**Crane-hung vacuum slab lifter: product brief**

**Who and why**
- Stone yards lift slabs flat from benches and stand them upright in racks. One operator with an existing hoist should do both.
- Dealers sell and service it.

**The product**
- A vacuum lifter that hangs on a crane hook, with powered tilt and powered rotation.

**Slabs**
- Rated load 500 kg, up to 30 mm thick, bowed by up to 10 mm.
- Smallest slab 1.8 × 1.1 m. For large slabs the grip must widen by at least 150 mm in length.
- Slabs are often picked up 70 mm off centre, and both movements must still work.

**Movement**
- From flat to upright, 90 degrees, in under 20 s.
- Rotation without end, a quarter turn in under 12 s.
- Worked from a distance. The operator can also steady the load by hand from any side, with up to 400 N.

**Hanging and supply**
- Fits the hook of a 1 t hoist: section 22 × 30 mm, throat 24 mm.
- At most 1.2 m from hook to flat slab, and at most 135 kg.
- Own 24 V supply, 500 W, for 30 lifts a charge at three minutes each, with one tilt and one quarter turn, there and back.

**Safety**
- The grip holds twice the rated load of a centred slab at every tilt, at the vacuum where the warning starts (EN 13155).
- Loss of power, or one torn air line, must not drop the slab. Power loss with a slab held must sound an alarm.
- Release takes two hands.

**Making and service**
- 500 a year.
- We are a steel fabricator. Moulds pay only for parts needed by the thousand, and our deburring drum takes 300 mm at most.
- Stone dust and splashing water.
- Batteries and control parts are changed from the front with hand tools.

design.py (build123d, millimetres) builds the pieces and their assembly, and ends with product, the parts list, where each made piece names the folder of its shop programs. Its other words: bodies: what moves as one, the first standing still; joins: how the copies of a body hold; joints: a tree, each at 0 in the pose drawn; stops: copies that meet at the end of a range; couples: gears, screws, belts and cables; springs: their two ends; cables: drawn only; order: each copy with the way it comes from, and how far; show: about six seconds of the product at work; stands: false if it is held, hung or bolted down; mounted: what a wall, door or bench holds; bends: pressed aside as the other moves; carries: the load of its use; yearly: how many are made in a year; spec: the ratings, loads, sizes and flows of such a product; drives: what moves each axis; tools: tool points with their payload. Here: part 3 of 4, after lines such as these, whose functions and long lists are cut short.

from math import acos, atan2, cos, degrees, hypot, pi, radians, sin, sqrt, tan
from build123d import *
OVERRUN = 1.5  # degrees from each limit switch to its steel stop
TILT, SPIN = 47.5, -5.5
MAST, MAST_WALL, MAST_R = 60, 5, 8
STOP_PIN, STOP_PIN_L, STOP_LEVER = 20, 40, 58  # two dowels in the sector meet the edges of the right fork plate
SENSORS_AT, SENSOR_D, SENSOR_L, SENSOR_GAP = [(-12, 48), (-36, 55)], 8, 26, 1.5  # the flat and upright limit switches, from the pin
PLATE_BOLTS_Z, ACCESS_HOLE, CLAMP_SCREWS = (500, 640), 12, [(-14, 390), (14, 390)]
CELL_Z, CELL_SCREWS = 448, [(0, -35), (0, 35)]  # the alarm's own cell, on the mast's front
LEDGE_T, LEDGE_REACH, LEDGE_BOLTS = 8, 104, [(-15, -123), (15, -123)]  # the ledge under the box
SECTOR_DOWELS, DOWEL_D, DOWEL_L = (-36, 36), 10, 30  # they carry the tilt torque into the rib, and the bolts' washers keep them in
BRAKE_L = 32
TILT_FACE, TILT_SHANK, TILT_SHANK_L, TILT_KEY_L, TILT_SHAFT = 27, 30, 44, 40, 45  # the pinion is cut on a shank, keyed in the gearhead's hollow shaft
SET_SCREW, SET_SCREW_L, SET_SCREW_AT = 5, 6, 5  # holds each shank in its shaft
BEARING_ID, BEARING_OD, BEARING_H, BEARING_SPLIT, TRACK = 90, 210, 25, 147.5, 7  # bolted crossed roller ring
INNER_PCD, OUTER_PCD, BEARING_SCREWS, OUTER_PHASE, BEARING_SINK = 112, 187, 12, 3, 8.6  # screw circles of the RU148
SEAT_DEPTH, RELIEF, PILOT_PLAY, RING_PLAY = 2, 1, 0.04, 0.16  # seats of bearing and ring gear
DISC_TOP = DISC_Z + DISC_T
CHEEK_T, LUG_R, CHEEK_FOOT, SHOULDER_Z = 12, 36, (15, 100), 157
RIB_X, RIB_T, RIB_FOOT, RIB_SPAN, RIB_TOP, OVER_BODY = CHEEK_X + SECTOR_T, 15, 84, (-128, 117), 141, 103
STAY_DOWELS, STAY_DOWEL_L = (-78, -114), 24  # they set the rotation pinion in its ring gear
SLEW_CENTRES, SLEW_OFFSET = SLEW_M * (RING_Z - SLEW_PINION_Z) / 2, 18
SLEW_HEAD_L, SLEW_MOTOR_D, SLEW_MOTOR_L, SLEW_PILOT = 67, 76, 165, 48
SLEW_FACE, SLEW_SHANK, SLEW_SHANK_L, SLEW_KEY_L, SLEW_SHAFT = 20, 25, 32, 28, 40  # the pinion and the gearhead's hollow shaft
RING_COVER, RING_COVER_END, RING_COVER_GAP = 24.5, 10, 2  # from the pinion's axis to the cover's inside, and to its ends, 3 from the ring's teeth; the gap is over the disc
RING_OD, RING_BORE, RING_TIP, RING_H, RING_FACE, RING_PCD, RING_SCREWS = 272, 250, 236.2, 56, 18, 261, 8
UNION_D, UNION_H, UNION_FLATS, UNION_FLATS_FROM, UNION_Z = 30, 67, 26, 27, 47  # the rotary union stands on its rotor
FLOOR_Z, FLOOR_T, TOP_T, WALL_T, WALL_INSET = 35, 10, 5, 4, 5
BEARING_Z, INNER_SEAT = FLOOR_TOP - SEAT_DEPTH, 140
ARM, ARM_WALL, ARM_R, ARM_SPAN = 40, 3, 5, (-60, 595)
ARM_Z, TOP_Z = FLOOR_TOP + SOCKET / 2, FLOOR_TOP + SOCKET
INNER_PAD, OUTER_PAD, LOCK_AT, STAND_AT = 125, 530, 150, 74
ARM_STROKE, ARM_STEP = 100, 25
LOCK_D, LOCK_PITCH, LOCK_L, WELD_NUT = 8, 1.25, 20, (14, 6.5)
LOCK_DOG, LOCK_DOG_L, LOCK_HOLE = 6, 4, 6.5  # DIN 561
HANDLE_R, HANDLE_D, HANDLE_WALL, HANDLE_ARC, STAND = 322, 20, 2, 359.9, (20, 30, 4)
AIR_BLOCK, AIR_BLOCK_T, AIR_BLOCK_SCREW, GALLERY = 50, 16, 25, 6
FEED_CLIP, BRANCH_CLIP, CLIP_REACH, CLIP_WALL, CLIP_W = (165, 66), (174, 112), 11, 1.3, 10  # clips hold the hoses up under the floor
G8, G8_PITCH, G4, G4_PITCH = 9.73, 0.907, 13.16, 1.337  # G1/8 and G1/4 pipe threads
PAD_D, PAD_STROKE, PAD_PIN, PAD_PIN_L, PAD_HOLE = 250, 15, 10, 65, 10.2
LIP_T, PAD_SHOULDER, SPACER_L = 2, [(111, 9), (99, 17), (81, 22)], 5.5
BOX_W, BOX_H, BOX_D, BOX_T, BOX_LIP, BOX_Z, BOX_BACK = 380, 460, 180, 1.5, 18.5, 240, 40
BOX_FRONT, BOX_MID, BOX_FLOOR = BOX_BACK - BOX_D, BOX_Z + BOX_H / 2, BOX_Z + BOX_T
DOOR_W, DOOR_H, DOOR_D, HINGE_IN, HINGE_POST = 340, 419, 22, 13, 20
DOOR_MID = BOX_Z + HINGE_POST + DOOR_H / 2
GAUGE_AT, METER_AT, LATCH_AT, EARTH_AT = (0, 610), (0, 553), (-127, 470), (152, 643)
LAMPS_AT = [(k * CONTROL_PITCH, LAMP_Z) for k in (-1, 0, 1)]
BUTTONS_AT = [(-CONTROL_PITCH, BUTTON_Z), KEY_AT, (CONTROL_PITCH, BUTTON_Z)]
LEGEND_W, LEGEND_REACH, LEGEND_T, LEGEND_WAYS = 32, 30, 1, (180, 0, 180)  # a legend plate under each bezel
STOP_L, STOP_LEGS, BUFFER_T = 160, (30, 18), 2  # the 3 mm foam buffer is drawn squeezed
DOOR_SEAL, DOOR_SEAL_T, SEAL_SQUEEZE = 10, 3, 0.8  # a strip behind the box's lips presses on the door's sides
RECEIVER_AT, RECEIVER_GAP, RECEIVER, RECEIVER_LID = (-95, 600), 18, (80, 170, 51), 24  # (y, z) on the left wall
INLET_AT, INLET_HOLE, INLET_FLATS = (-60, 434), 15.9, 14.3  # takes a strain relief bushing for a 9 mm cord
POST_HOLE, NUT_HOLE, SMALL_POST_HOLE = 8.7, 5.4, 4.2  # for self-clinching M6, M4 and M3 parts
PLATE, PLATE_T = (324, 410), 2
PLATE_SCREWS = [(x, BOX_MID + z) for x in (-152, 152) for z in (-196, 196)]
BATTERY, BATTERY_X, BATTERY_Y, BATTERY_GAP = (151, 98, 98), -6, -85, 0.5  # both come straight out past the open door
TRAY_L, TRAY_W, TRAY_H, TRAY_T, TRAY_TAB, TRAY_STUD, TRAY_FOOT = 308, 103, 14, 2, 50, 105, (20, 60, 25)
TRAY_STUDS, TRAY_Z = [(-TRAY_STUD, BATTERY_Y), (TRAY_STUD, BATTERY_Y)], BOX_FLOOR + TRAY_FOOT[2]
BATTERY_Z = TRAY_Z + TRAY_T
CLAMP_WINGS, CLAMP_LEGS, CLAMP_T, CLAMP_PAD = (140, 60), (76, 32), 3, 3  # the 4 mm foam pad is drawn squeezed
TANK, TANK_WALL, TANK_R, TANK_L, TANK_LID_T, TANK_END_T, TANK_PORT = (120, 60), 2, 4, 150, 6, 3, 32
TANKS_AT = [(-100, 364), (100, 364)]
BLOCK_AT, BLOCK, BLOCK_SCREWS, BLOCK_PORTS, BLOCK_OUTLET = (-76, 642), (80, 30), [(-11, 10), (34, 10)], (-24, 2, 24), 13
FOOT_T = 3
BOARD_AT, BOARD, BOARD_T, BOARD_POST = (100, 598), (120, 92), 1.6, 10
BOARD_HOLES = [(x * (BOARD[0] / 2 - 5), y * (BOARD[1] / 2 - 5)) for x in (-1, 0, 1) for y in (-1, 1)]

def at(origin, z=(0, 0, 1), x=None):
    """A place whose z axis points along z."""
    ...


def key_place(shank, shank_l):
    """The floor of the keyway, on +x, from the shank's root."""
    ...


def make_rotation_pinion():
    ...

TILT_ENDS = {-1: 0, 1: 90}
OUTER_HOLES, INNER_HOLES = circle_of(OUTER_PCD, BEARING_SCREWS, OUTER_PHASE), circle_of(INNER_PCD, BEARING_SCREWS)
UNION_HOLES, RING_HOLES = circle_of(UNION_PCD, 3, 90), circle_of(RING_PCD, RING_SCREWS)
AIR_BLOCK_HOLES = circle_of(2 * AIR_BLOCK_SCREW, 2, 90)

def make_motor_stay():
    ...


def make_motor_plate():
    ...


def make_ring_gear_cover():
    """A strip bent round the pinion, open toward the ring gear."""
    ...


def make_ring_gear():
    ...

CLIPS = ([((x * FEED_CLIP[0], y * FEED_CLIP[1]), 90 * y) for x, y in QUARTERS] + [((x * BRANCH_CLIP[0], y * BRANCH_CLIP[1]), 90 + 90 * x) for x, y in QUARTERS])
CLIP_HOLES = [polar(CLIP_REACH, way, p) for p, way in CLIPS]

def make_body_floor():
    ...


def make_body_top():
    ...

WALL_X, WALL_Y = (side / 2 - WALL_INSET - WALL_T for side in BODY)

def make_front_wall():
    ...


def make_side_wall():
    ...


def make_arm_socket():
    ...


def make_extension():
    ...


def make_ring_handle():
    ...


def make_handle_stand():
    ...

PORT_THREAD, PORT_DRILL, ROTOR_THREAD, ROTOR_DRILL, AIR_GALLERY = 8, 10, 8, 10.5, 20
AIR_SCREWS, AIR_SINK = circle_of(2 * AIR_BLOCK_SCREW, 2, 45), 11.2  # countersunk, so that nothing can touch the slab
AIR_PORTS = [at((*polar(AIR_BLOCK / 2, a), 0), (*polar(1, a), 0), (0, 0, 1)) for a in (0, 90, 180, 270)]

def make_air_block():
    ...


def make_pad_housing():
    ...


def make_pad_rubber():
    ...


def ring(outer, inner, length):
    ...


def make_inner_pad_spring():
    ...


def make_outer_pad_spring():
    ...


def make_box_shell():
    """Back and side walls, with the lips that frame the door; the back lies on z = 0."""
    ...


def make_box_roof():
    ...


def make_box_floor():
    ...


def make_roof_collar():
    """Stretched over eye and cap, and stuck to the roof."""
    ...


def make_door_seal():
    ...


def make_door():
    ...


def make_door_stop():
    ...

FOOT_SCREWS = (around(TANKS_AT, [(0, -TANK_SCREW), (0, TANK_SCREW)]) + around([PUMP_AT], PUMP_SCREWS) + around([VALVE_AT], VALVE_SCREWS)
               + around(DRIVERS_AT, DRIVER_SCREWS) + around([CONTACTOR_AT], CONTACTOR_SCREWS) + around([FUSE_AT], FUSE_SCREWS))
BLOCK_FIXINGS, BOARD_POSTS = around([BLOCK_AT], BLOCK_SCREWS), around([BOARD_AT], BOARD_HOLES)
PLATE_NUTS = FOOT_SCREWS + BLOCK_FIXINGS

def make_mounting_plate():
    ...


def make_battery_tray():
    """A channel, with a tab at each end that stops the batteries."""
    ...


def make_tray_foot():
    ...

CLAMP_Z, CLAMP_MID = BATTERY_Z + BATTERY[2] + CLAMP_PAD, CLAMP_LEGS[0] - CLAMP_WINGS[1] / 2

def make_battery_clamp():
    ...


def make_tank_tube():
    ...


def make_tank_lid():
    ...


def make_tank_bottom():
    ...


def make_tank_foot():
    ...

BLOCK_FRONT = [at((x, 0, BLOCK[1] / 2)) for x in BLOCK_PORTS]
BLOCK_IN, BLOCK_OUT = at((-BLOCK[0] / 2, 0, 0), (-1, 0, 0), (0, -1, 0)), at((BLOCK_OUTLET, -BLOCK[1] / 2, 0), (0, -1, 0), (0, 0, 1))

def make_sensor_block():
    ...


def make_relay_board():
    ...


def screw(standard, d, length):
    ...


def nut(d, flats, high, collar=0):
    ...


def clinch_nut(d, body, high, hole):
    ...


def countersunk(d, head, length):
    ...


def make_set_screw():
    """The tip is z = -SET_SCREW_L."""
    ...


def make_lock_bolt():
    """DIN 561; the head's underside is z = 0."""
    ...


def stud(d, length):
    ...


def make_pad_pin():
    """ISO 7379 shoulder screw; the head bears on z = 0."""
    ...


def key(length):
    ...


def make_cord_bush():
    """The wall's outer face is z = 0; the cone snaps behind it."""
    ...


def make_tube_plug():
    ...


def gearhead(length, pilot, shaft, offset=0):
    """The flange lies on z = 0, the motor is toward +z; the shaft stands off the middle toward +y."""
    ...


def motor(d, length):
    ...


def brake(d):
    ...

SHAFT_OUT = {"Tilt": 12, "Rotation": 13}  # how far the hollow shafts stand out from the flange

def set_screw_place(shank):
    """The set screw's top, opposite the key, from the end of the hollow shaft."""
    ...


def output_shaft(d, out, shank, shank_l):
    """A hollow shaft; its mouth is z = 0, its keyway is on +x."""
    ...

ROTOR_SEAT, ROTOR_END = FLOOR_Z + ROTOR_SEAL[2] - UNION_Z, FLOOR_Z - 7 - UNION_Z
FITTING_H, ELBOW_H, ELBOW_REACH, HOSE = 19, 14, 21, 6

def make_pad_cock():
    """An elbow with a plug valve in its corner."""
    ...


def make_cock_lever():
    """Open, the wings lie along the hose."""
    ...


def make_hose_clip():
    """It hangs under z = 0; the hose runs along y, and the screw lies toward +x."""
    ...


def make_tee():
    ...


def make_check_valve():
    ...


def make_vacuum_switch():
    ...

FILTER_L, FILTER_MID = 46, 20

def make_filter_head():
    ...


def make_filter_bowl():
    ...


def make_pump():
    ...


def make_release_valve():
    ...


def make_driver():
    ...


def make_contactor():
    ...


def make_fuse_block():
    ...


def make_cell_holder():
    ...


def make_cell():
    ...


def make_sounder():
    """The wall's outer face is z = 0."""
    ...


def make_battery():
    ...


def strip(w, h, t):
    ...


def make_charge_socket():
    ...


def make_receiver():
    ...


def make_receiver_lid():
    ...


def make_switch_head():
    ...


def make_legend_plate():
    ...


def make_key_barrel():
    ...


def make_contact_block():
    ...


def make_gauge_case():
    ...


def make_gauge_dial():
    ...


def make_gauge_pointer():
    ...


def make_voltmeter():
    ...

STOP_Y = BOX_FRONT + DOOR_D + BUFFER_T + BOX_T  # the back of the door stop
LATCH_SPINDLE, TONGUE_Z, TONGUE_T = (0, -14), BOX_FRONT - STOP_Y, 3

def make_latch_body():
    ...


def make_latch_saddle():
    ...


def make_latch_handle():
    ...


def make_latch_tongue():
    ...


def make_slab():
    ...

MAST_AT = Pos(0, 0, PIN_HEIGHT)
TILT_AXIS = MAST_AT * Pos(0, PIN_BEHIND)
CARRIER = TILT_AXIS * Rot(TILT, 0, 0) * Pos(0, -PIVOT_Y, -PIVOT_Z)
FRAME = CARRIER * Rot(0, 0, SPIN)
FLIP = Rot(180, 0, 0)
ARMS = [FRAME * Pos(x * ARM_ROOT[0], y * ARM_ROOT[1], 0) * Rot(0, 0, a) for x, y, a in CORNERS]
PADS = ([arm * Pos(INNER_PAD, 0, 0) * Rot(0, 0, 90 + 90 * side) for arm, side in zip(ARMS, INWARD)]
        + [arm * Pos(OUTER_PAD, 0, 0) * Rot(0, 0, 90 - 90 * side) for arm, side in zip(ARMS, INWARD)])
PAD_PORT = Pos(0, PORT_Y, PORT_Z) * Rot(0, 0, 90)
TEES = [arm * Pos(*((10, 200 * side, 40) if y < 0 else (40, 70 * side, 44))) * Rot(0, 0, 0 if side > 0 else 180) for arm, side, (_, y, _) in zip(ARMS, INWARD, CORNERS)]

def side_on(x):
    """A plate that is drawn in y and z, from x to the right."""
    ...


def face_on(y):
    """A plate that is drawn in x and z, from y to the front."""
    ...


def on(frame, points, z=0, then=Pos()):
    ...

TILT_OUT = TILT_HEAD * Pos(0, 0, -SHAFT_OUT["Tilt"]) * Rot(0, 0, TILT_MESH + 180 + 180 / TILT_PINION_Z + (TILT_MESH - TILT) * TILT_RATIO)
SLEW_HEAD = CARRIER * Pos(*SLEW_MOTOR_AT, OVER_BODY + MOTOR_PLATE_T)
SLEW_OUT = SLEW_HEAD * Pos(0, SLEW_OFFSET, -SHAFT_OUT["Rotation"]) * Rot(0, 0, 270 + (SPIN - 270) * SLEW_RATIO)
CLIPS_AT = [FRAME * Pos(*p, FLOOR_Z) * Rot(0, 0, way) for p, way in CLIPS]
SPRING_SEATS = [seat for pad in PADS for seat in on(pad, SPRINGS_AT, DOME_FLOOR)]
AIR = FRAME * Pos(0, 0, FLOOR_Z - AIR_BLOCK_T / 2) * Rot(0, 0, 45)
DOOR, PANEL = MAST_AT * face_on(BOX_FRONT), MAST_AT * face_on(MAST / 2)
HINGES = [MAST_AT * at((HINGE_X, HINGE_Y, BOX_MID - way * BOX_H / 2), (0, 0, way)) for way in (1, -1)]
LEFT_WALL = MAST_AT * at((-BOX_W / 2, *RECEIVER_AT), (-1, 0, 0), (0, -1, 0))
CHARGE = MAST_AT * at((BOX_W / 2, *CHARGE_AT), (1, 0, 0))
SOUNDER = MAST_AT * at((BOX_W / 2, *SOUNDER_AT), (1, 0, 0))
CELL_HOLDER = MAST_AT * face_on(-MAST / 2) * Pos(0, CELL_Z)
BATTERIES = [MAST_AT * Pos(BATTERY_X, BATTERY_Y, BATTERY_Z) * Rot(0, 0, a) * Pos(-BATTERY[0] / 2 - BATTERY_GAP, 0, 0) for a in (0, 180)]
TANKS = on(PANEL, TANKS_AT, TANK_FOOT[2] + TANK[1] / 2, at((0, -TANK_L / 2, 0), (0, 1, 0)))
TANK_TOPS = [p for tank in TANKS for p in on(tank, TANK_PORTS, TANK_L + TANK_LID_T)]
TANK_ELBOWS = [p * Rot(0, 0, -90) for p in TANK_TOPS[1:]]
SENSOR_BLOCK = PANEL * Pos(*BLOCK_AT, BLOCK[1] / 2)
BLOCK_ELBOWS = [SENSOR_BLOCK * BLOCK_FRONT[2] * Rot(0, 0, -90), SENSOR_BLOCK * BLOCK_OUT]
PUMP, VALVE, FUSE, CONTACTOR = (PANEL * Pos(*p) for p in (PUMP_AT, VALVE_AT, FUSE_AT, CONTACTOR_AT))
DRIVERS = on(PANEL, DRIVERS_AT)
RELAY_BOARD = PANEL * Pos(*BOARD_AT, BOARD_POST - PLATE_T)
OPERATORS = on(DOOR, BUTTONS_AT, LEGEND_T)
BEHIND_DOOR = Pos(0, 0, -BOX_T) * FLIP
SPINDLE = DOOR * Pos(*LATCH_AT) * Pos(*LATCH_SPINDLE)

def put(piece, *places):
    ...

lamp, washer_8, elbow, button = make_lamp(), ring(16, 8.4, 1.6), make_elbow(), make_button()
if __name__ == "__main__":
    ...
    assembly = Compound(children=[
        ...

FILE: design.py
        # Rotation drive
        CARRIER * side_on(RIB_X - CHEEK_T) * make_motor_stay(),  # Motor stay-1
        CARRIER * Pos(0, 0, OVER_BODY) * make_motor_plate(),  # Motor plate-1
        CARRIER * Pos(0, -SLEW_CENTRES, DISC_TOP + RING_COVER_GAP) * make_ring_gear_cover(),  # Ring gear cover-1
        SLEW_HEAD * gearhead(SLEW_HEAD_L, SLEW_PILOT, SLEW_SHAFT, SLEW_OFFSET),  # Rotation gearhead-1
        SLEW_HEAD * Pos(0, 0, SLEW_HEAD_L) * Rot(0, 0, 90) * motor(SLEW_MOTOR_D, SLEW_MOTOR_L),  # Rotation motor-1
        SLEW_HEAD * Pos(0, 0, SLEW_HEAD_L + SLEW_MOTOR_L - BRAKE_L) * Rot(0, 0, 90) * brake(SLEW_MOTOR_D),  # Rotation brake-1
        SLEW_OUT * output_shaft(SLEW_SHAFT, SHAFT_OUT["Rotation"], SLEW_SHANK, SLEW_SHANK_L),  # Rotation output shaft-1
        SLEW_OUT * key_place(SLEW_SHANK, SLEW_SHANK_L) * key(SLEW_KEY_L),  # Rotation key-1
        SLEW_OUT * Pos(0, 0, -SLEW_FACE) * make_rotation_pinion(),  # Rotation pinion-1
        SLEW_OUT * set_screw_place(SLEW_SHANK) * make_set_screw(),  # Rotation pinion screw-1
        # Centre body
        FRAME * Pos(0, 0, FLOOR_Z) * make_body_floor(),  # Body floor-1
        FRAME * Pos(0, 0, TOP_Z) * make_body_top(),  # Body top-1
        *put(make_front_wall(), *[FRAME * Rot(0, 0, a) * face_on(-WALL_Y) * Pos(0, ARM_Z) for a in (0, 180)]),  # Front wall
        *put(make_side_wall(), *[FRAME * Rot(0, 0, a) * side_on(WALL_X) * Pos(0, ARM_Z) for a in (0, 180)]),  # Side wall
        *put(make_arm_socket(), *[arm * Pos(0, 0, ARM_Z) for arm in ARMS]),  # Arm socket
        *put(make_handle_stand(), *[arm * Pos(STAND_AT, 0, TOP_Z) for arm in ARMS]),  # Handle stand
        FRAME * Pos(0, 0, TOP_Z + STAND[2] + HANDLE_D / 2) * Rot(0, 0, 90) * make_ring_handle(),  # Ring handle-1
        FRAME * Pos(0, 0, BEARING_Z - RELIEF) * make_ring_gear(),  # Ring gear-1
        *put(screw("ISO4762", 6, 16), *on(FRAME, RING_HOLES, FLOOR_Z, FLIP)),  # Ring gear screw
        AIR * make_air_block(),  # Air block-1
        *put(countersunk(5, AIR_SINK, 25), *on(FRAME, AIR_BLOCK_HOLES, FLOOR_Z - AIR_BLOCK_T, FLIP)),  # Air block screw
        *put(make_tee(), *TEES),  # Hose tee
        *put(make_hose_clip(), *CLIPS_AT),  # Hose clip
        *put(screw("ISO7380", 5, 12), *on(FRAME, CLIP_HOLES, FLOOR_Z - 2 * CLIP_WALL, FLIP)),  # Hose clip screw
        # Arms and pads
        *put(make_extension(), *[arm * Pos(0, 0, ARM_Z) for arm in ARMS]),  # Extension
        *put(make_tube_plug(), *[arm * at((ARM_SPAN[1], 0, ARM_Z), (1, 0, 0)) for arm in ARMS]),  # Tube plug
        *put(nut(LOCK_D, *WELD_NUT), *[arm * Pos(LOCK_AT, 0, TOP_Z) for arm in ARMS]),  # Weld nut
        *put(make_lock_bolt(), *[arm * Pos(LOCK_AT, 0, ARM_Z + ARM / 2 - LOCK_DOG_L + LOCK_L) for arm in ARMS]),  # Lock bolt
        *put(make_pad_housing(), *PADS),  # Pad housing
        *put(make_pad_rubber(), *PADS),  # Pad rubber
        *put(make_pad_cock(), *[pad * PAD_PORT for pad in PADS]),  # Pad elbow
        *put(make_cock_lever(), *[pad * PAD_PORT for pad in PADS]),  # Shut-off lever
        *put(make_inner_pad_spring(), *SPRING_SEATS[:8]),  # Inner pad spring
        *put(make_outer_pad_spring(), *SPRING_SEATS[8:]),  # Outer pad spring
        *put(make_pad_pin(), *[pad * at((0, PAD_PIN_L / 2, ARM_Z), (0, 1, 0)) for pad in PADS]),  # Pad pin
        *put(washer_8, *[pad * at((0, -PAD_PIN_L / 2, ARM_Z), (0, -1, 0)) for pad in PADS]),  # Pad washer
        *put(nut(8, 13, 6.8, 2.4), *[pad * at((0, -PAD_PIN_L / 2 - 1.6, ARM_Z), (0, -1, 0)) for pad in PADS]),  # Pad nut
        *put(ring(18, PAD_HOLE, SPACER_L), *[pad * at((0, way * ARM / 2, ARM_Z), (0, way, 0)) for pad in PADS[4:] for way in (-1, 1)]),  # Pad spacer
        # Control box
        MAST_AT * face_on(BOX_BACK) * Pos(0, BOX_MID) * make_box_shell(),  # Box shell-1
        MAST_AT * Pos(0, BOX_FRONT, BOX_Z + BOX_H) * Rot(0, 180, 0) * make_box_roof(),  # Box roof-1
        MAST_AT * Pos(0, BOX_FRONT, BOX_Z) * make_box_floor(),  # Box floor-1
        MAST_AT * Pos(0, 0, BOX_Z + BOX_H) * make_roof_collar(),  # Roof collar-1
        MAST_AT * face_on(BOX_FRONT + BOX_T + DOOR_SEAL_T) * Pos(0, DOOR_MID) * make_door_seal(),  # Door seal-1
        *put(screw("ISO4762", 8, 10), *on(MAST_AT, LEDGE_BOLTS, BOX_FLOOR)),  # Ledge screw
        MAST_AT * at((BOX_T - BOX_W / 2, STOP_Y, BOX_MID), (0, -1, 0), (0, 0, -1)) * make_door_stop(),  # Door stop-1
        MAST_AT * face_on(STOP_Y - BOX_T) * Pos(3 - DOOR_W / 2, BOX_MID) * strip(10, STOP_L, BUFFER_T),  # Door buffer-1
        *put(ring(POST_HOLE, 6, HINGE_POST), *HINGES),  # Hinge post
        *put(screw("ISO7380", 6, 30), *[hinge * FLIP for hinge in HINGES]),  # Hinge screw
        *put(ring(POST_HOLE, 6, BOX_BACK - MAST / 2 - PLATE_T), *on(MAST_AT * face_on(BOX_BACK), PLATE_SCREWS)),  # Plate post
        PANEL * Pos(0, 0, -PLATE_T) * make_mounting_plate(),  # Mounting plate-1
        *put(screw("ISO7380", 6, 10), *on(PANEL, PLATE_SCREWS)),  # Plate screw
        *put(clinch_nut(6, 11, 4, POST_HOLE), *on(PANEL, [(0, z) for z in PLATE_BOLTS_Z], -PLATE_T, FLIP)),  # Plate nut
        *put(clinch_nut(4, 7.9, 2, NUT_HOLE), *on(PANEL, PLATE_NUTS, -PLATE_T, FLIP)),  # Component nut
        *put(screw("ISO4762", 6, 12), *on(PANEL, [(0, z) for z in PLATE_BOLTS_Z], MAST_WALL)),  # Mast screw
        MAST_AT * Pos(BATTERY_X, BATTERY_Y, TRAY_Z) * make_battery_tray(),  # Battery tray-1
        *put(make_tray_foot(), *on(MAST_AT, TRAY_STUDS, TRAY_Z - TRAY_FOOT[2] / 2)),  # Tray foot
        *put(stud(6, 35), *on(MAST_AT, TRAY_STUDS, BATTERY_Z, FLIP)),  # Tray stud
        *put(nut(6, 10, 5.2), *on(MAST_AT, TRAY_STUDS, BOX_Z, FLIP)),  # Tray nut
        *put(make_battery(), *BATTERIES),  # Battery
        MAST_AT * Pos(0, -MAST / 2, CLAMP_Z) * Rot(0, 0, 180) * make_battery_clamp(),  # Battery clamp-1
        MAST_AT * Pos(0, -MAST / 2 - CLAMP_MID, CLAMP_Z - CLAMP_PAD) * strip(*CLAMP_WINGS, CLAMP_PAD),  # Clamp pad-1
        *put(screw("ISO7380", 5, 8), *on(PANEL, CLAMP_SCREWS, MAST + CLAMP_T)),  # Clamp screw
        *put(make_tank_tube(), *TANKS),  # Tank tube
        *put(make_tank_lid(), *[tank * Pos(0, 0, TANK_L) for tank in TANKS]),  # Tank lid
        *put(make_tank_bottom(), *[tank * Pos(0, 0, -TANK_END_T) for tank in TANKS]),  # Tank bottom
        *put(make_tank_foot(), *on(PANEL, TANKS_AT)),  # Tank foot
        TANK_TOPS[0] * make_check_valve(),  # Check valve-1
        *put(elbow, *TANK_ELBOWS, *BLOCK_ELBOWS),  # Box elbow
        PUMP * make_pump(),  # Vacuum pump-1
        VALVE * make_release_valve(),  # Release valve-1
        SENSOR_BLOCK * make_sensor_block(),  # Sensor block-1
        SENSOR_BLOCK * BLOCK_IN * make_filter_head(),  # Filter head-1
        SENSOR_BLOCK * BLOCK_IN * at((14, 0, FILTER_MID), (1, 0, 0)) * make_filter_bowl(),  # Filter bowl-1
        *put(make_vacuum_switch(), *[SENSOR_BLOCK * p * Rot(0, 0, 30) for p in BLOCK_FRONT[:2]]),  # Vacuum switch
        *put(screw("ISO4762", 4, 35), *on(PANEL, BLOCK_FIXINGS, BLOCK[1])),  # Sensor block screw
        *put(make_driver(), *DRIVERS),  # Motor driver
        CONTACTOR * make_contactor(),  # Line contactor-1
        CELL_HOLDER * make_cell_holder(),  # Alarm cell holder-1
        CELL_HOLDER * make_cell(),  # Alarm cell-1
        *put(screw("ISO7380", 4, 8), *on(CELL_HOLDER, CELL_SCREWS, FOOT_T)),  # Cell holder screw
        SOUNDER * make_sounder(),  # Sounder-1
        FUSE * make_fuse_block(),  # Fuse block-1
        *put(screw("ISO7380", 4, 8), *on(PANEL, FOOT_SCREWS, FOOT_T)),  # Component screw
        *put(ring(SMALL_POST_HOLE, 3, BOARD_POST), *on(PANEL, BOARD_POSTS, -PLATE_T)),  # Board post
        RELAY_BOARD * make_relay_board(),  # Relay board-1
        *put(screw("ISO7045", 3, 6), *on(RELAY_BOARD, BOARD_HOLES, BOARD_T)),  # Board screw
        LEFT_WALL * make_receiver(),  # Radio receiver-1
        LEFT_WALL * Pos(0, 0, RECEIVER_GAP + RECEIVER[2]) * make_receiver_lid(),  # Radio receiver lid-1
        LEFT_WALL * BEHIND_DOOR * nut(8, 13, 6.8, 2.4),  # Receiver nut-1
        MAST_AT * at((-BOX_W / 2, *INLET_AT), (-1, 0, 0)) * make_cord_bush(),  # Cord bush-1
        CHARGE * make_charge_socket(),  # Charging socket-1
        CHARGE * BEHIND_DOOR * nut(16, 19, 3),  # Charging socket nut-1
        # Door
        MAST_AT * at((0, BOX_FRONT, DOOR_MID), (0, 1, 0), (-1, 0, 0)) * make_door(),  # Door-1
        DOOR * Pos(*LAMPS_AT[0]) * lamp,  # Green lamp-1
        DOOR * Pos(*LAMPS_AT[1]) * lamp,  # Amber lamp-1
        DOOR * Pos(*LAMPS_AT[2]) * lamp,  # Red lamp-1
        *put(make_legend_plate(), *[DOOR * Pos(*p) * Rot(0, 0, way) for p, way in zip(BUTTONS_AT, LEGEND_WAYS)]),  # Legend plate
        *put(make_switch_head(), *OPERATORS[::2]),  # Button head
        OPERATORS[0] * button,  # Suction button-1
        OPERATORS[2] * button,  # Release button-1
        OPERATORS[1] * make_switch_head(),  # Key switch head-1
        OPERATORS[1] * make_key_barrel(),  # Key barrel-1
        *put(ring(29, 22, 5), *on(DOOR, LAMPS_AT + BUTTONS_AT, 0, BEHIND_DOOR), SOUNDER * BEHIND_DOOR),  # Panel nut

        *put(make_contact_block(), *OPERATORS),  # Contact block
        DOOR * Pos(*GAUGE_AT) * make_gauge_case(),  # Gauge case-1
        DOOR * Pos(*GAUGE_AT) * make_gauge_dial(),  # Gauge dial-1
        DOOR * Pos(*GAUGE_AT) * make_gauge_pointer(),  # Gauge pointer-1
        DOOR * Pos(*GAUGE_AT) * BEHIND_DOOR * ring(48, 40, 6),  # Gauge nut-1
        DOOR * Pos(*METER_AT) * make_voltmeter(),  # Voltmeter-1
        DOOR * Pos(*LATCH_AT) * make_latch_body(),  # Latch body-1
        SPINDLE * make_latch_saddle(),  # Latch saddle-1
        SPINDLE * Pos(0, 0, -10) * FLIP * nut(18, 22, 4),  # Latch nut-1
        SPINDLE * make_latch_handle(),  # Latch handle-1
        SPINDLE * make_latch_tongue(),  # Latch tongue-1
        SPINDLE * Pos(0, 0, TONGUE_Z - TONGUE_T) * FLIP * ring(12, 4.3, 1),  # Tongue washer-1
        SPINDLE * Pos(0, 0, TONGUE_Z - TONGUE_T - 1) * FLIP * screw("ISO7380", 4, 10),  # Tongue screw-1
        DOOR * Pos(*EARTH_AT) * screw("ISO7380", 5, 12),  # Bonding screw-1
        DOOR * Pos(*EARTH_AT) * BEHIND_DOOR * nut(5, 8, 4.7),  # Bonding nut-1
        FRAME * make_slab(),  # Slab-1
    ])


# ---------------------------------------------------------------- product
def point(frame, p=(0, 0, 0)):
    return [round(v, 4) for v in (frame * Pos(*p)).position]


def toward(frame, v=(0, 0, 1)):
    return [round(c, 7) for c in (frame * Pos(*v)).position - frame.position]


def copies(name, first, last=None):
    """The first so many copies, or those from first to last."""
    return [f"{name}-{k}" for k in (range(first, last + 1) if last else range(1, first + 1))]


def one(*names):
    return [f"{name}-1" for name in names]


def thread(d, pitch, a, b, male=False):
    return {"male": male, "d": d, "pitch": pitch, "from": list(a), "to": list(b)}


def unit(what, *parts):
    """Each part: name, material, finish, grams, and its threads."""
    return {name: {"bought": what, "material": material, "finish": finish, "grams": grams, **({"threads": threads} if threads else {})}
            for name, material, finish, grams, *threads in parts}


ORANGE, BLACK, GREY = "#ee6a14 paint", "#1c1c1e paint", "#8b8e90 paint"
S235, S355, INOX, ZINC_SHEET, EPDM = "mild steel S235", "structural steel S355", "stainless steel 304", "galvanised steel DX51D", "rubber EPDM"
C45, CASE_STEEL, ALLOY_STEEL, ALUMINIUM, DIE_CAST = "steel C45", "case-hardening steel 16MnCr5", "alloy steel 42CrMo4", "aluminium 6061-T6", "aluminium A380"
G8_STUD, PANEL_THREAD = thread(G8, G8_PITCH, (0, 0, 0), (0, 0, -6), True), thread(22, 1.5, (0, 0, -1), (0, 0, -14), True)
MADE = [
    (["Mast", "Fork plate", "Left fork plate", "Mast cap", "Eye tang", "Lifting eye", "Box ledge", "Carrier disc", "Carrier cheek", "Carrier rib", "Arm socket"], S355, ORANGE),
    (["Body floor", "Body top", "Front wall", "Side wall", "Handle stand", "Ring handle", "Union keeper"], S235, ORANGE),
    (["Bracket back", "Bracket shelf", "Bracket side", "Bracket flange", "Bracket steady", "Motor stay", "Motor plate"], S355, BLACK),
    (["Sector cover", "Ring gear cover"], S235, BLACK),
    (["Tilt pinion", "Rotation pinion"], CASE_STEEL, "blackened steel"),
    (["Tilt sector", "Ring gear"], C45, "blackened steel"),
    (["Tilt pin"], ALLOY_STEEL, "blackened steel"),
    (["Extension"], S355, GREY),
    (["Air block", "Sensor block", "Tray foot"], ALUMINIUM, "aluminium"),
    (["Pad housing"], DIE_CAST, "#85888a paint"),
    (["Pad rubber"], "silicone", "#8a8b90 rubber"),
    (["Roof collar"], EPDM, "black rubber"),
    (["Inner pad spring", "Outer pad spring", "Box shell", "Box roof", "Box floor", "Door", "Door stop"], INOX, "stainless steel"),
    (["Mounting plate", "Battery tray", "Battery clamp"], ZINC_SHEET, "zinc steel"),
    (["Tank tube", "Tank lid", "Tank bottom", "Tank foot"], S235, GREY),
    (["Relay board"], "FR4", "green plastic")]
# Cap screws are grade 12.9, the rib's bolts 10.9. The screws of drives, bearings, ledge, hinges, latch and pump
# go in with medium thread-locker, which is not listed as a join
STANDARD = {
    "Limit switch nut": "ISO4035 M8x1", "Tilt pinion screw": "ISO4026 M5x6", "Gearhead screw": "ISO4762 M6x60",
    "Motor socket screw": "ISO7380 M4x8", "Rib bolt": "ISO4017 M12x30",
    "Tilt pin screw": "ISO7380 M6x16", "Outer race screw": "ISO4762 M8x25", "Inner race screw": "ISO4762 M8x25", "Union screw": "ISO7380 M5x12", "Rotation pinion screw": "ISO4026 M5x6",
    "Ring gear screw": "ISO4762 M6x16", "Air block screw": "ISO10642 M5x25", "Hose clip screw": "ISO7380 M5x12", "Cell holder screw": "ISO7380 M4x8", "Pad washer": "ISO7089 M8",
    "Pad nut": "ISO7040 M8", "Ledge screw": "ISO4762 M8x10", "Hinge post": "STANDOFF M6x20", "Hinge screw": "ISO7380 M6x30", "Plate post": "STANDOFF M6x8",
    "Plate screw": "ISO7380 M6x10", "Plate nut": "CLINCH M6", "Component nut": "CLINCH M4", "Mast screw": "ISO4762 M6x12", "Tray stud": "STUD M6x35", "Tray nut": "ISO4032 M6",
    "Clamp screw": "ISO7380 M5x8", "Sensor block screw": "ISO4762 M4x35", "Component screw": "ISO7380 M4x8", "Board post": "STANDOFF M3x10",
    "Board screw": "ISO7045 M3x6", "Receiver nut": "ISO7040 M8", "Bonding screw": "ISO7380 M5x12", "Bonding nut": "ISO4032 M5", "Tongue screw": "ISO7380 M4x10"}
UNITS = [
    unit("dc gear motor 24 V 200 W, hollow-shaft planetary gearbox 256:1, 7 rpm, 160 N m, 245 N m peak, spring brake 24 V 12 W, 2 N m, on its own leads",
         ("Tilt gearhead", "steel", BLACK, 3100), ("Tilt motor", "steel", BLACK, 3200), ("Tilt brake", "steel", BLACK, 600),
         ("Tilt output shaft", "steel", "ground steel", 340, thread(SET_SCREW, 0.8, (-TILT_SHAFT / 2, 0, SET_SCREW_AT), (-TILT_SHANK / 2, 0, SET_SCREW_AT)))),
    unit("dc gear motor 24 V 120 W, hollow-shaft spur gearbox 160:1, 11 rpm, 65 N m, 95 N m peak, spring brake 24 V 12 W, 1 N m, on its own leads",
         ("Rotation gearhead", "aluminium", BLACK, 1700), ("Rotation motor", "steel", BLACK, 2400), ("Rotation brake", "steel", BLACK, 500),
         ("Rotation output shaft", "steel", "ground steel", 350, thread(SET_SCREW, 0.8, (-SLEW_SHAFT / 2, 0, SET_SCREW_AT), (-SLEW_SHANK / 2, 0, SET_SCREW_AT)))),
    unit("sealed crossed roller bearing RU148X, 90 x 210 x 25, static 76.8 kN", ("Slewing ring outer race", "bearing steel", "ground steel", 3041),
         ("Slewing ring inner race", "bearing steel", "ground steel", 1859, *[thread(8, 1.25, (*p, 0), (*p, BEARING_H)) for p in INNER_HOLES])),
    unit("ball-bearing rotary union for vacuum, one passage, G1/4 rotor with hexagon 19",
         ("Rotary union housing", "aluminium", "aluminium", 90, thread(G8, G8_PITCH, (0, 0, UNION_H), (0, 0, UNION_H - PORT_THREAD))),
         ("Rotary union rotor", "brass", "brass", 110, thread(G4, G4_PITCH, (0, 0, ROTOR_SEAT), (0, 0, ROTOR_END), True))),
    unit("bonded seal G1/4, 13.7 x 20.6 x 2, steel and NBR", ("Rotor seal", "steel", "zinc steel", 2)),
    unit("flanged composite bush 30 x 34 x 16, flange 42", ("Tilt bush", "mild steel strip with sintered bronze and PTFE lining", "tin-plated steel", 31)),
    unit("shaft circlip DIN 471 30 x 1.5, groove 28.6 x 1.6", ("Tilt pin circlip", "spring steel", "blackened spring steel", 3.2)),
    unit("drawn cup needle bearing HK2512, 25 x 32 x 12", ("Pinion bearing", "bearing steel", "bright steel", 21)),
    unit("hardened washer DIN 6340 M12, 13 x 35 x 5", ("Rib washer", "steel", "blackened steel", 32)),
    *[unit(f"hardened dowel pin {size} m6 x {length}, steel, ISO 8734", (name, "hardened steel, 60 HRC", "ground steel", grams))
      for name, size, length, grams in (("Sector dowel", DOWEL_D, DOWEL_L, 18.5), ("Stay dowel", DOWEL_D, STAY_DOWEL_L, 14.8), ("Tilt stop", STOP_PIN, STOP_PIN_L, 98))],
    *[unit(f"parallel key DIN6885 A 8 x 7 x {length}, 42CrMo4 quenched and tempered", (name, ALLOY_STEEL, "bright steel", grams))
      for name, length, grams in (("Tilt key", TILT_KEY_L, 16.8), ("Rotation key", SLEW_KEY_L, 11.5))],
    *[unit("inductive proximity switch M8 x 26, 24 V 200 mA, two-wire, 3 mm, normally open",
           (f"{end} limit switch", "brass", "nickel", 11, thread(SENSOR_D, 1, (0, 0, 0), (0, 0, -SENSOR_L), True))) for end in ("Flat", "Upright")],
    unit("hexagon set screw with dog point DIN 561 M8 x 20, 8.8", ("Lock bolt", "steel", "zinc steel", 11, thread(LOCK_D, LOCK_PITCH, (0, 0, 0), (0, 0, LOCK_DOG_L - LOCK_L), True))),
    unit("rubber grommet 22 x 18 x 5", ("Loom grommet", "rubber", "black rubber", 3)),
    unit("strain relief bushing, hole 15.9 x 14.3, round cord 9.2", ("Cord bush", "pa6", "black plastic", 3)),
    unit("circular connector WS20, 4 poles 25 A, keyed plug and socket with foot", ("Motor socket", "zinc alloy", "nickel", 35), ("Motor plug", "zinc alloy", "nickel", 30)),
    unit("push-in pneumatic fitting G1/8, 6 mm tube, straight, 10 bar", ("Straight fitting", "brass", "nickel", 14, G8_STUD)),
    unit("mini angle shut-off valve G1/8, 6 mm push-in, quarter turn, swivelling, with screen", ("Pad elbow", "brass", "nickel", 26, G8_STUD), ("Shut-off lever", "pa6", "#b8322c plastic", 3)),
    unit("nylon P-clip for 6 mm tube, M5", ("Hose clip", "pa66", "black plastic", 0.8)),
    unit("push-in elbow G1/8, 6 mm tube, swivelling, 10 bar", ("Box elbow", "brass", "black plastic", 13, G8_STUD)),
    unit("hexagon weld nut DIN 929 M8", ("Weld nut", "steel", ORANGE, 5.3, thread(LOCK_D, LOCK_PITCH, (0, 0, 0), (0, 0, WELD_NUT[1])))),
    unit("push-in tee, 6 mm tube", ("Hose tee", "pbt", "black plastic", 8)),
    unit("tube end plug, ribbed, for tube 40 x 40 x 3", ("Tube plug", "polyethylene", "black plastic", 9)),
    unit("shoulder screw ISO 7379 10 x 65, M8, 12.9", ("Pad pin", "alloy steel", "blackened steel", 55, thread(8, 1.25, (0, 0, -PAD_PIN_L), (0, 0, -PAD_PIN_L - 13), True))),
    unit("nylon spacer sleeve 18 x 10.2 x 5.5", ("Pad spacer", "pa6", "black plastic", 1.1)),
    unit("self-adhesive foam strip 10 x 3", ("Door buffer", "foam", "black rubber", 1)),
    unit("self-adhesive EPDM foam strip 10 x 3, 1.6 m, closed cell", ("Door seal", "foam", "black rubber", 8)),
    unit("self-adhesive foam pad 140 x 60 x 4", ("Clamp pad", "foam", "black rubber", 5)),
    unit("sealed lead-acid battery 12 V 15 Ah, 151 x 98 x 98", ("Battery", "ABS", "dark grey plastic", 4200)),
    unit("9 V alkaline battery 6LR61, 0.55 Ah, in its clip holder", ("Alarm cell holder", "ABS", "black plastic", 12), ("Alarm cell", "steel", "dark grey plastic", 45)),
    unit("piezo alarm sounder 22 mm, 6 to 28 V, 20 mA, 100 dB at 1 m, IP65", ("Sounder", "pa6", "black plastic", 18, PANEL_THREAD)),
    unit("push-in check valve G1/8, 6 mm tube, for vacuum", ("Check valve", "brass", "nickel", 24, G8_STUD)),
    unit("oil-free diaphragm vacuum pump 24 V 45 W, 40 l/min, -85 kPa, on rubber mounts", ("Vacuum pump", "aluminium", "aluminium", 1300)),
    unit("direct-acting solenoid valve 3/2 for vacuum, bistable, two coils 24 V 4 W, 6 mm push-in", ("Release valve", "aluminium", "aluminium", 220)),
    unit("vacuum filter G1/8, 40 micron, clear bowl", ("Filter head", "aluminium", "aluminium", 70, G8_STUD), ("Filter bowl", "pc", "clear", 15)),
    unit("adjustable vacuum switch G1/8, 24 V 2 A", ("Vacuum switch", "brass", "brass", 45, G8_STUD)),
    unit("dc motor driver 24 V 15 A, 30 A peak, with ramp, set current limit, stall trip, armature brake and running output", ("Motor driver", "aluminium", "black plastic", 150)),
    unit("dc contactor relay 24 V 40 A, normally open, with bracket", ("Line contactor", "pa6", "black plastic", 40)),
    unit("three-way blade fuse block with keyed plugs, fuses 30 A, 10 A and 5 A, 32 V", ("Fuse block", "pa6", "black plastic", 55)),
    unit("industrial radio receiver 24 V, 8 channels and stop relay, with spring mount",
         ("Radio receiver", "pa6", "black plastic", 430, thread(8, 1.25, (0, 0, 0), (0, 0, -14), True)), ("Radio receiver lid", "pa6", "#f2b21c plastic", 120)),
    unit("circular panel socket GX16, 2 poles 7 A, female contacts", ("Charging socket", "zinc alloy", "nickel", 12, thread(16, 1, (0, 0, 0), (0, 0, -10), True)),
         ("Charging socket nut", "brass", "nickel", 3, thread(16, 1, (0, 0, 0), (0, 0, 3)))),
    *[unit(f"signal lamp 22 mm, LED, 24 V AC/DC, {name.lower()}, screw terminals", (f"{name} lamp", "pc", f"{colour} plastic", 17, PANEL_THREAD))
      for name, colour in (("Green", "#3fd58c"), ("Amber", "#f5d020"), ("Red", "#7d1620"))],
    unit("panel push button LAY37, 22 mm, spring return", ("Button head", "pa66", "chrome", 12, PANEL_THREAD),
         ("Suction button", "pc", "#1f8f68 plastic", 2.5), ("Release button", "pc", "#a82a3c plastic", 2.5)),
    unit("key selector LAY37, 22 mm, three positions: left springs back, right has a detent", ("Key switch head", "pa6", "black plastic", 12, PANEL_THREAD), ("Key barrel", "zinc alloy", "black plastic", 24)),
    unit("legend plate for 22 mm operators, 32 x 46 x 1", ("Legend plate", "ABS", "white plastic", 1)),
    unit("panel ring nut M22 x 1.5", ("Panel nut", "pa6", "grey plastic", 2, thread(22, 1.5, (0, 0, 0), (0, 0, 5)))),
    unit("clip-on contact block for 22 mm operators, 2 NO, 10 A", ("Contact block", "pa66", "grey plastic", 19)),
    unit("panel vacuum gauge 40, -1 to 0 bar, 6 mm push-in", ("Gauge case", "ABS", "black plastic", 55, thread(40, 1.5, (0, 0, -1), (0, 0, -14), True)),
         ("Gauge dial", "aluminium", "white paint", 2), ("Gauge pointer", "aluminium", "black paint", 0.2), ("Gauge nut", "ABS", "black plastic", 4, thread(40, 1.5, (0, 0, 0), (0, 0, 6)))),
    unit("snap-in LED voltmeter 5 to 30 V", ("Voltmeter", "ABS", "#e0506a plastic", 6)),
    unit("flush cabinet latch, quarter turn, with detent", ("Latch body", "zinc alloy", "chrome", 60, thread(18, 1, (*LATCH_SPINDLE, -8.5), (*LATCH_SPINDLE, -22), True)),
         ("Latch saddle", "steel", "zinc steel", 10), ("Latch nut", "brass", "nickel", 5, thread(18, 1, (0, 0, 0), (0, 0, 4))),
         ("Latch handle", "zinc alloy", "chrome", 30, thread(4, 0.7, (0, 0, TONGUE_Z - TONGUE_T + 0.2), (0, 0, TONGUE_Z + 9))), ("Latch tongue", "steel", "zinc steel", 19)),
    unit("large washer ISO 7093 M4", ("Tongue washer", "steel", "zinc steel", 0.8))]
pieces = {name: {"folder": name.lower().replace(" ", "_"), "material": material, "finish": finish} for names, material, finish in MADE for name in names}
pieces |= {name: {"bought": size} for name, size in STANDARD.items()} | {name: entry for parts in UNITS for name, entry in parts.items()}
for name in ("Tilt pin circlip", "Loom grommet"):
    pieces[name]["flexible"] = True
pieces["Outer race screw"]["finish"] = ORANGE  # only their tips are touched up in the carrier's colour
pieces["Slab"] = {"bought": "engineered stone slab 2030 x 1380 x 12", "material": "stone", "finish": "#e9e7e6 plastic", "grams": 80000, "prop": True}

NORMAL = toward(CARRIER)
FOUR = range(1, 5)


def pad_parts(k):
    return [f"Pad housing-{k}", f"Pad rubber-{k}", f"Pad elbow-{k}"]


def pad_springs(k):
    return copies("Inner pad spring", 2 * k - 1, 2 * k) if k < 5 else copies("Outer pad spring", 2 * k - 9, 2 * k - 8)


def pin_parts(k):
    return [f"Pad pin-{k}", f"Pad washer-{k}", f"Pad nut-{k}"]


def bearer(k):
    return "frame" if k < 5 else f"arm {k - 4}"


DOOR_FRONT = one("Green lamp", "Amber lamp", "Red lamp", "Voltmeter", "Bonding screw")
bodies = {
    "mast": one("Mast"),
    "carrier": [*one("Carrier disc", "Carrier cheek", "Carrier rib", "Tilt sector", "Tilt pin", "Tilt pin screw", "Tilt pin circlip", "Slewing ring outer race",
                     "Rotary union housing", "Union keeper", "Straight fitting", "Motor stay", "Motor plate", "Ring gear cover", "Rotation gearhead", "Rotation motor", "Rotation brake"),
                *copies("Rib washer", 6), *copies("Rib bolt", 6), *copies("Sector dowel", 2), *copies("Stay dowel", 2), *copies("Tilt stop", 2),
                *copies("Outer race screw", BEARING_SCREWS), *copies("Union screw", 3), *copies("Gearhead screw", 5, 8)],
    "frame": [*one("Body floor", "Body top", "Ring handle", "Ring gear", "Air block", "Slewing ring inner race", "Rotary union rotor", "Rotor seal", "Slab"),
              *copies("Hose clip", len(CLIPS)), *copies("Hose clip screw", len(CLIPS)),
              *copies("Front wall", 2), *copies("Side wall", 2), *copies("Arm socket", 4), *copies("Weld nut", 4), *copies("Handle stand", 4), *copies("Ring gear screw", RING_SCREWS),
              *copies("Inner race screw", BEARING_SCREWS), *copies("Air block screw", 2), *copies("Straight fitting", 2, 5), *copies("Hose tee", 4), *copies("Inner pad spring", 8), *[c for k in FOUR for c in pin_parts(k)]],
    **{f"{drive.lower()} pinion": one(*[f"{drive} {part}" for part in ("pinion", "output shaft", "key", "pinion screw")]) for drive in ("Tilt", "Rotation")},
    **{f"arm {k}": [f"Extension-{k}", f"Tube plug-{k}", *pad_springs(k + 4), *pin_parts(k + 4), *copies("Pad spacer", 2 * k - 1, 2 * k)] for k in FOUR},
    **{f"lock {k}": [f"Lock bolt-{k}"] for k in FOUR},
    **{f"pad {k}": pad_parts(k) for k in range(1, 9)},
    **{f"shut-off {k}": [f"Shut-off lever-{k}"] for k in range(1, 9)},
    "door": [*DOOR_FRONT, *one("Door", "Key switch head", "Gauge case", "Gauge dial", "Gauge pointer", "Gauge nut", "Latch body", "Latch saddle", "Latch nut", "Bonding nut"),
             *copies("Legend plate", 3), *copies("Button head", 2), *copies("Panel nut", 6), *copies("Contact block", 3)],
    "latch": one("Latch handle", "Latch tongue", "Tongue washer", "Tongue screw"), "suction button": one("Suction button"), "release button": one("Release button"), "key": one("Key barrel")}


def joint(name, kind, on_body, moves, frame, axis=(0, 0, 1), **more):
    return {"name": name, "type": kind, "on": on_body, "moves": moves, "at": point(frame), "axis": toward(frame, axis), **more}


LOOSE, BOLT_OUT = 4 * 360, 13 * 360
TILT_STOPS = [end + way * OVERRUN - TILT for way, end in TILT_ENDS.items()]
joints = [
    joint("tilt", "hinge", "mast", "carrier", TILT_AXIS, (1, 0, 0), range=TILT_STOPS),
    joint("rotation", "hinge", "carrier", "frame", CARRIER * Pos(0, 0, BEARING_Z + BEARING_H / 2)),
    joint("tilt pinion", "hinge", "mast", "tilt pinion", TILT_OUT),
    joint("rotation pinion", "hinge", "carrier", "rotation pinion", SLEW_OUT),
    *[joint(f"lock {k}", "screw", "frame", f"lock {k}", arm * Pos(LOCK_AT, 0, TOP_Z), pitch=LOCK_PITCH, range=[0, BOLT_OUT], comes_out=True) for k, arm in zip(FOUR, ARMS)],
    *[joint(f"extension {k}", "slide", "frame", f"arm {k}", arm * Pos(LOCK_AT, 0, ARM_Z), (1, 0, 0), range=[0, ARM_STROKE], after={f"lock {k}": LOOSE},
            holds_by=[f"Lock bolt-{k}", f"Extension-{k}"]) for k, arm in zip(FOUR, ARMS)],
    *[joint(f"pad mount {k}", "slide", bearer(k), f"pad {k}", pad * Pos(0, 0, ARM_Z), range=[0, PAD_STROKE]) for k, pad in enumerate(PADS, 1)],
    *[joint(f"shut-off {k}", "hinge", f"pad {k}", f"shut-off {k}", pad * PAD_PORT * Pos(0, 0, ELBOW_H), range=[0, 90], holds_by=[f"Pad elbow-{k}", f"Shut-off lever-{k}"])
      for k, pad in enumerate(PADS, 1)],
    joint("door", "hinge", "mast", "door", HINGES[0], range=[0, 90], after={"latch": -90}, holds_by="hand"),
    joint("latch", "hinge", "door", "latch", SPINDLE, range=[-90, 0], holds_by=one("Latch body", "Latch handle")),
    *[joint(f"{name} button", "slide", "door", f"{name} button", place, (0, 0, -1), range=[0, 4]) for name, place in zip(("suction", "release"), OPERATORS[::2])],
    joint("key", "hinge", "door", "key", OPERATORS[1], range=[-45, 45], holds_by=one("Key switch head", "Key barrel"))]


def joined(how, a, *others):
    return [[a, b, how] for b in others]


# Steel is MAG-welded, the stainless box TIG-welded.
joins = [
    *joined("weld", "Mast-1", *one("Fork plate", "Left fork plate", "Mast cap", "Box ledge", "Bracket back", "Bracket side")),
    *joined("weld", "Mast cap-1", *one("Eye tang", "Lifting eye")), *joined("weld", "Eye tang-1", "Lifting eye-1"),
    *joined("weld", "Bracket back-1", *one("Bracket shelf", "Bracket side", "Bracket flange", "Bracket steady")),
    *joined("weld", "Bracket shelf-1", *one("Bracket side", "Bracket flange", "Bracket steady", "Sector cover")), *joined("weld", "Bracket flange-1", "Sector cover-1"),
    *joined("weld", "Carrier disc-1", *one("Carrier cheek", "Carrier rib")), *joined("weld", "Motor stay-1", "Motor plate-1"), *joined("weld", "Motor plate-1", "Ring gear cover-1"),
    *[j for plate in one("Body floor", "Body top") for j in joined("weld", plate, *copies("Arm socket", 4), *copies("Front wall", 2), *copies("Side wall", 2))],
    *[j for k in FOUR for j in joined("weld", f"Handle stand-{k}", f"Arm socket-{k}", "Ring handle-1")],
    *[[f"Arm socket-{k}", f"Weld nut-{k}", "weld"] for k in FOUR],
    *[j for k in (1, 2) for j in joined("weld", f"Tank tube-{k}", f"Tank lid-{k}", f"Tank bottom-{k}", f"Tank foot-{k}")],
    *joined("weld", "Box shell-1", *one("Box roof", "Box floor", "Door stop")),
    *joined("press", "Fork plate-1", "Tilt bush-1"), *joined("press", "Left fork plate-1", "Tilt bush-2"), *[[f"Extension-{k}", f"Tube plug-{k}", "press"] for k in FOUR],
    *joined("press", "Bracket steady-1", "Pinion bearing-1"), *joined("press", "Carrier rib-1", *copies("Sector dowel", 2), *copies("Stay dowel", 2)),
    *joined("press", "Tilt sector-1", *copies("Tilt stop", 2)),
    *joined("press", "Box shell-1", *copies("Plate post", 4)), *joined("press", "Box floor-1", "Hinge post-1"), *joined("press", "Box roof-1", "Hinge post-2"),
    *joined("press", "Battery tray-1", *copies("Tray stud", 2)), *joined("press", "Mounting plate-1", *copies("Plate nut", 2), *copies("Component nut", len(PLATE_NUTS)), *copies("Board post", len(BOARD_HOLES))),
    *[[f"Pad rubber-{k}", f"Pad housing-{k}", "overmould"] for k in range(1, 9)],
    *joined("glue", "Door stop-1", "Door buffer-1"), *joined("glue", "Battery clamp-1", "Clamp pad-1"),
    *joined("glue", "Door seal-1", *one("Box shell", "Box roof", "Box floor")), *joined("glue", "Box roof-1", "Roof collar-1"),
    *joined("snap", "Door-1", "Voltmeter-1"), *joined("snap", "Box shell-1", "Cord bush-1"),
    *[[contacts, head, "clamp"] for contacts, head in zip(copies("Contact block", 3), ["Button head-1", "Key switch head-1", "Button head-2"])]]


def step(parts, direction=None, travel=30, **more):
    return {"put": [parts] if isinstance(parts, str) else parts, **({"from": list(direction), "travel": travel} if direction else {}), **more}


def group(name, *steps):
    return {"group": name, "steps": list(steps)}


def back(v):
    return [-c for c in v]


X, Y, Z = [1, 0, 0], [0, 1, 0], [0, 0, 1]
LEFT, FRONT, BELOW, UNDER = back(X), back(Y), back(Z), back(NORMAL)


def gearmotor_steps(drive, out):
    """The keyed pinion goes into the hollow shaft on the bench."""
    return [step(one(*[f"{drive} {part}" for part in ("gearhead", "motor", "brake", "output shaft")])),
            group(f"{drive} pinion", step(f"{drive} pinion-1"), step(f"{drive} key-1", toward(out, (1, 0, 0)))),
            step(f"@{drive} pinion", toward(out, (0, 0, -1)), 50), step(f"{drive} pinion screw-1", toward(out, (-1, 0, 0)), 15)]


def pad_steps(k):
    pad, (housing, rubber, cock), (pin, washer, lock_nut) = PADS[k - 1], pad_parts(k), pin_parts(k)
    side = toward(pad, (0, 1, 0))
    spacers = [step(f"Pad spacer-{2 * k - 9}", back(side), 10), step(f"Pad spacer-{2 * k - 8}", side, 10)] if k > 4 else []
    return [*spacers, group(f"pad {k}", step(housing), step(rubber, UNDER, 30), step([cock, f"Shut-off lever-{k}"], NORMAL, 60), step(pad_springs(k), NORMAL, 80)),
            step(f"@pad {k}", UNDER, 60), step(pin, side, 90), step(washer, back(side), 15), step(lock_nut, back(side), 15)]


order = [
    step("Mast-1"), step(one("Fork plate", "Left fork plate"), BELOW, 80), step("Box ledge-1", FRONT), step("Mast cap-1", Z), step("Eye tang-1", Z), step("Lifting eye-1", Z, 80),
    step("Bracket back-1", FRONT), step("Bracket shelf-1", FRONT), step("Bracket flange-1", BELOW), step("Bracket steady-1", BELOW), step("Sector cover-1", BELOW), step("Bracket side-1", LEFT),
    step("Pinion bearing-1", X, 60), step("Loom grommet-3", FRONT, 20), step("Tilt bush-1", X), step("Tilt bush-2", LEFT),
    step(one("Flat limit switch", "Upright limit switch"), X, 35), step(copies("Limit switch nut", 2), LEFT, 14),
    group("frame",
          step("Body floor-1"), step(copies("Arm socket", 4), NORMAL), step([*copies("Front wall", 2), *copies("Side wall", 2)], NORMAL, 60), step("Body top-1", NORMAL),
          step([*copies("Handle stand", 4), *copies("Weld nut", 4)], NORMAL), step("Ring handle-1", NORMAL), step("Ring gear-1", NORMAL, 70), step(copies("Ring gear screw", RING_SCREWS), UNDER),
          group("carrier", step("Carrier disc-1"), step(one("Carrier cheek", "Carrier rib"), NORMAL), step(one("Slewing ring outer race", "Slewing ring inner race"), UNDER),
                step(copies("Outer race screw", BEARING_SCREWS), UNDER, 40)),
          step("@carrier", NORMAL, 70), step(copies("Inner race screw", BEARING_SCREWS), UNDER),
          group("air block", step("Air block-1"), *[step(f"Straight fitting-{k}", toward(AIR * p), 10) for k, p in enumerate(AIR_PORTS, 2)],
                step("Rotor seal-1", NORMAL), step(one("Rotary union housing", "Rotary union rotor"), NORMAL), step("Straight fitting-1", NORMAL)),  # tightened and leak-tested on the bench
          step("@air block", UNDER, 110), step(copies("Air block screw", 2), UNDER), step("Union keeper-1", NORMAL, 60), step(copies("Union screw", 3), NORMAL, 60),
          step(copies("Hose clip", len(CLIPS)), UNDER), step(copies("Hose clip screw", len(CLIPS)), UNDER),
          group("rotation drive", step("Motor plate-1"), step("Ring gear cover-1", UNDER), step("Motor stay-1", X), group("rotation gearmotor", *gearmotor_steps("Rotation", SLEW_OUT)),
                step("@rotation gearmotor", NORMAL, 100), step(copies("Gearhead screw", 5, 8), NORMAL, 110)),
          step("@rotation drive", NORMAL, 130), group("sector", step("Tilt sector-1"), step(copies("Tilt stop", 2), X, 45)),
          step("@sector", path=[toward(CARRIER, (0, 30, 0)), toward(CARRIER, (0, 0, 160))]),
          step([*copies("Sector dowel", 2), *copies("Stay dowel", 2)], X, 45), step(copies("Rib washer", 6), X), step(copies("Rib bolt", 6), X, 40),
          *[s for k, arm in zip(FOUR, ARMS) for s in (step(f"Extension-{k}", toward(arm, (1, 0, 0)), 280), step(f"Tube plug-{k}", toward(arm, (1, 0, 0))))],
          step(copies("Lock bolt", 4), NORMAL, 60), *[s for k in range(1, 9) for s in pad_steps(k)], step(copies("Hose tee", 4), NORMAL)),
    step("@frame", UNDER, 150), step("Tilt pin-1", LEFT, 120), step("Tilt pin screw-1", LEFT), step("Tilt pin circlip-1", X, 10),
    group("tilt drive", *gearmotor_steps("Tilt", TILT_OUT)),
    step("@tilt drive", X, 80), step(copies("Gearhead screw", 4), X, 110),  # the pinion passes through the flange's pilot hole
    step(one("Motor socket", "Motor plug"), Z), step(copies("Motor socket screw", 2), Z),
    group("box",
          step("Box shell-1"), step("Door stop-1", X, 40), step("Box roof-1", Z), step("Box floor-1", BELOW), step("Hinge post-1", BELOW), step("Hinge post-2", Z), step(copies("Plate post", 4), Y), step("Door buffer-1", FRONT, 60),
          step("Cord bush-1", LEFT, 15), step("Charging socket-1", X), step("Charging socket nut-1", LEFT, 20),
          step(one("Radio receiver", "Radio receiver lid"), LEFT), step("Receiver nut-1", path=[[45, 0, 0], [0, -80, 0]]),
          step("Sounder-1", X), step("Panel nut-7", LEFT),
          group("panel",
                step("Mounting plate-1"), step([*copies("Plate nut", 2), *copies("Component nut", len(PLATE_NUTS)), *copies("Board post", len(BOARD_HOLES))], Y),
                *[s for k in (1, 2) for s in (group(f"tank {k}", step(f"Tank tube-{k}"), step(f"Tank lid-{k}", Z), step(f"Tank bottom-{k}", BELOW), step(f"Tank foot-{k}", Y),
                                                    step(["Check valve-1", "Box elbow-1"] if k == 1 else copies("Box elbow", 2, 3), Z)), step(f"@tank {k}", FRONT))],
                step([*one("Vacuum pump", "Release valve", "Fuse block", "Line contactor"), *copies("Motor driver", 2)], FRONT), step(copies("Component screw", len(FOOT_SCREWS)), FRONT, 90),
                group("sensors", step("Sensor block-1"), step(one("Filter head", "Filter bowl"), LEFT), step([*copies("Vacuum switch", 2), "Box elbow-4"], FRONT), step("Box elbow-5", BELOW)),
                step("@sensors", FRONT, 100), step(copies("Sensor block screw", 2), FRONT, 60), step("Relay board-1", FRONT), step(copies("Board screw", len(BOARD_HOLES)), FRONT)),
          step("@panel", path=[[0, -30, 0], [6, 0, 0], [0, -180, 0]]), step(copies("Plate screw", 4), FRONT, 70), step("Door seal-1", Y, 8)),
    step("@box", Z, 660), step(copies("Ledge screw", 2), Z), step(copies("Mast screw", 2), FRONT, 70), step("Loom grommet-1", LEFT, 10), step("Loom grommet-2", X, 10),
    step("Roof collar-1", Z, 190), step(one("Alarm cell holder", "Alarm cell"), FRONT, 120), step(copies("Cell holder screw", 2), FRONT),
    step(copies("Tray foot", 2), path=[[0, 0, 25], [0, -110, 0]]), group("tray", step("Battery tray-1"), step(copies("Tray stud", 2), Z, 40)),
    step("@tray", path=[[0, 0, 36], [0, -130, 0]]), step(copies("Tray nut", 2), BELOW), step(copies("Battery", 2), path=[[0, 0, TRAY_H], [0, -130, 0]]),
    group("clamp", step("Battery clamp-1"), step("Clamp pad-1", BELOW)), step("@clamp", FRONT, 120), step(copies("Clamp screw", 2), FRONT),
    group("door",
          step("Door-1"), step([*DOOR_FRONT, *copies("Legend plate", 3)], FRONT, 50), step([*copies("Button head", 2), *one("Suction button", "Release button")], FRONT), step(one("Key switch head", "Key barrel"), FRONT),
          step(one("Gauge case", "Gauge dial", "Gauge pointer"), FRONT, 50), step([*copies("Panel nut", 6), *one("Gauge nut", "Bonding nut")], Y, 50),
          step(copies("Contact block", 3), Y), step(one("Latch body", "Latch handle"), FRONT, 40), step("Latch saddle-1", Y), step("Latch nut-1", Y),
          step("Latch tongue-1", Y), step("Tongue washer-1", Y), step("Tongue screw-1", Y)),
    step("@door", turn={"at": point(MAST_AT, (BOX_T + STOP_LEGS[0] - BOX_W / 2, STOP_Y, 0)), "axis": Z, "angle": -5}, path=[[10.2, -1, 0], [0, -80, 0]]),  # the tongue hooks in first
    step("Hinge screw-1", BELOW, 35), step("Hinge screw-2", Z, 35),
    step("Slab-1", UNDER, 50)]


def via(body, frame, *points):
    return [(body, point(frame, p)) for p in points]


def leaving(body, place, *lengths):
    """Points straight out of a port or terminal."""
    return via(body, place, *[(0, 0, s) for s in lengths])


def cable(d, finish, *stretches):
    stops = [s for stretch in stretches for s in stretch]
    spots = [Vector(p) for _, p in stops]
    steps = [(b - a).normalized() for a, b in zip(spots, spots[1:])]
    ways = [steps[0], *[(a + b).normalized() for a, b in zip(steps, steps[1:])], steps[-1]]
    return {"d": d, "finish": finish, "through": [[body, [round(c, 2) for c in p], [round(c, 3) for c in way]] for (body, p), way in zip(stops, ways)]}


def hose(*stretches):
    return cable(HOSE, "black rubber", *stretches)


def inside(*points):
    return via("mast", MAST_AT, *points)


def on_door(*points):
    return via("door", MAST_AT, *points)


ELBOW_MOUTH = at((ELBOW_REACH, 0, ELBOW_H), (1, 0, 0))
COIL_R, COIL_TURNS, COIL_OFF, COIL_Z, COIL_SPAN = 16, 6, 60, 58, (150, 480)
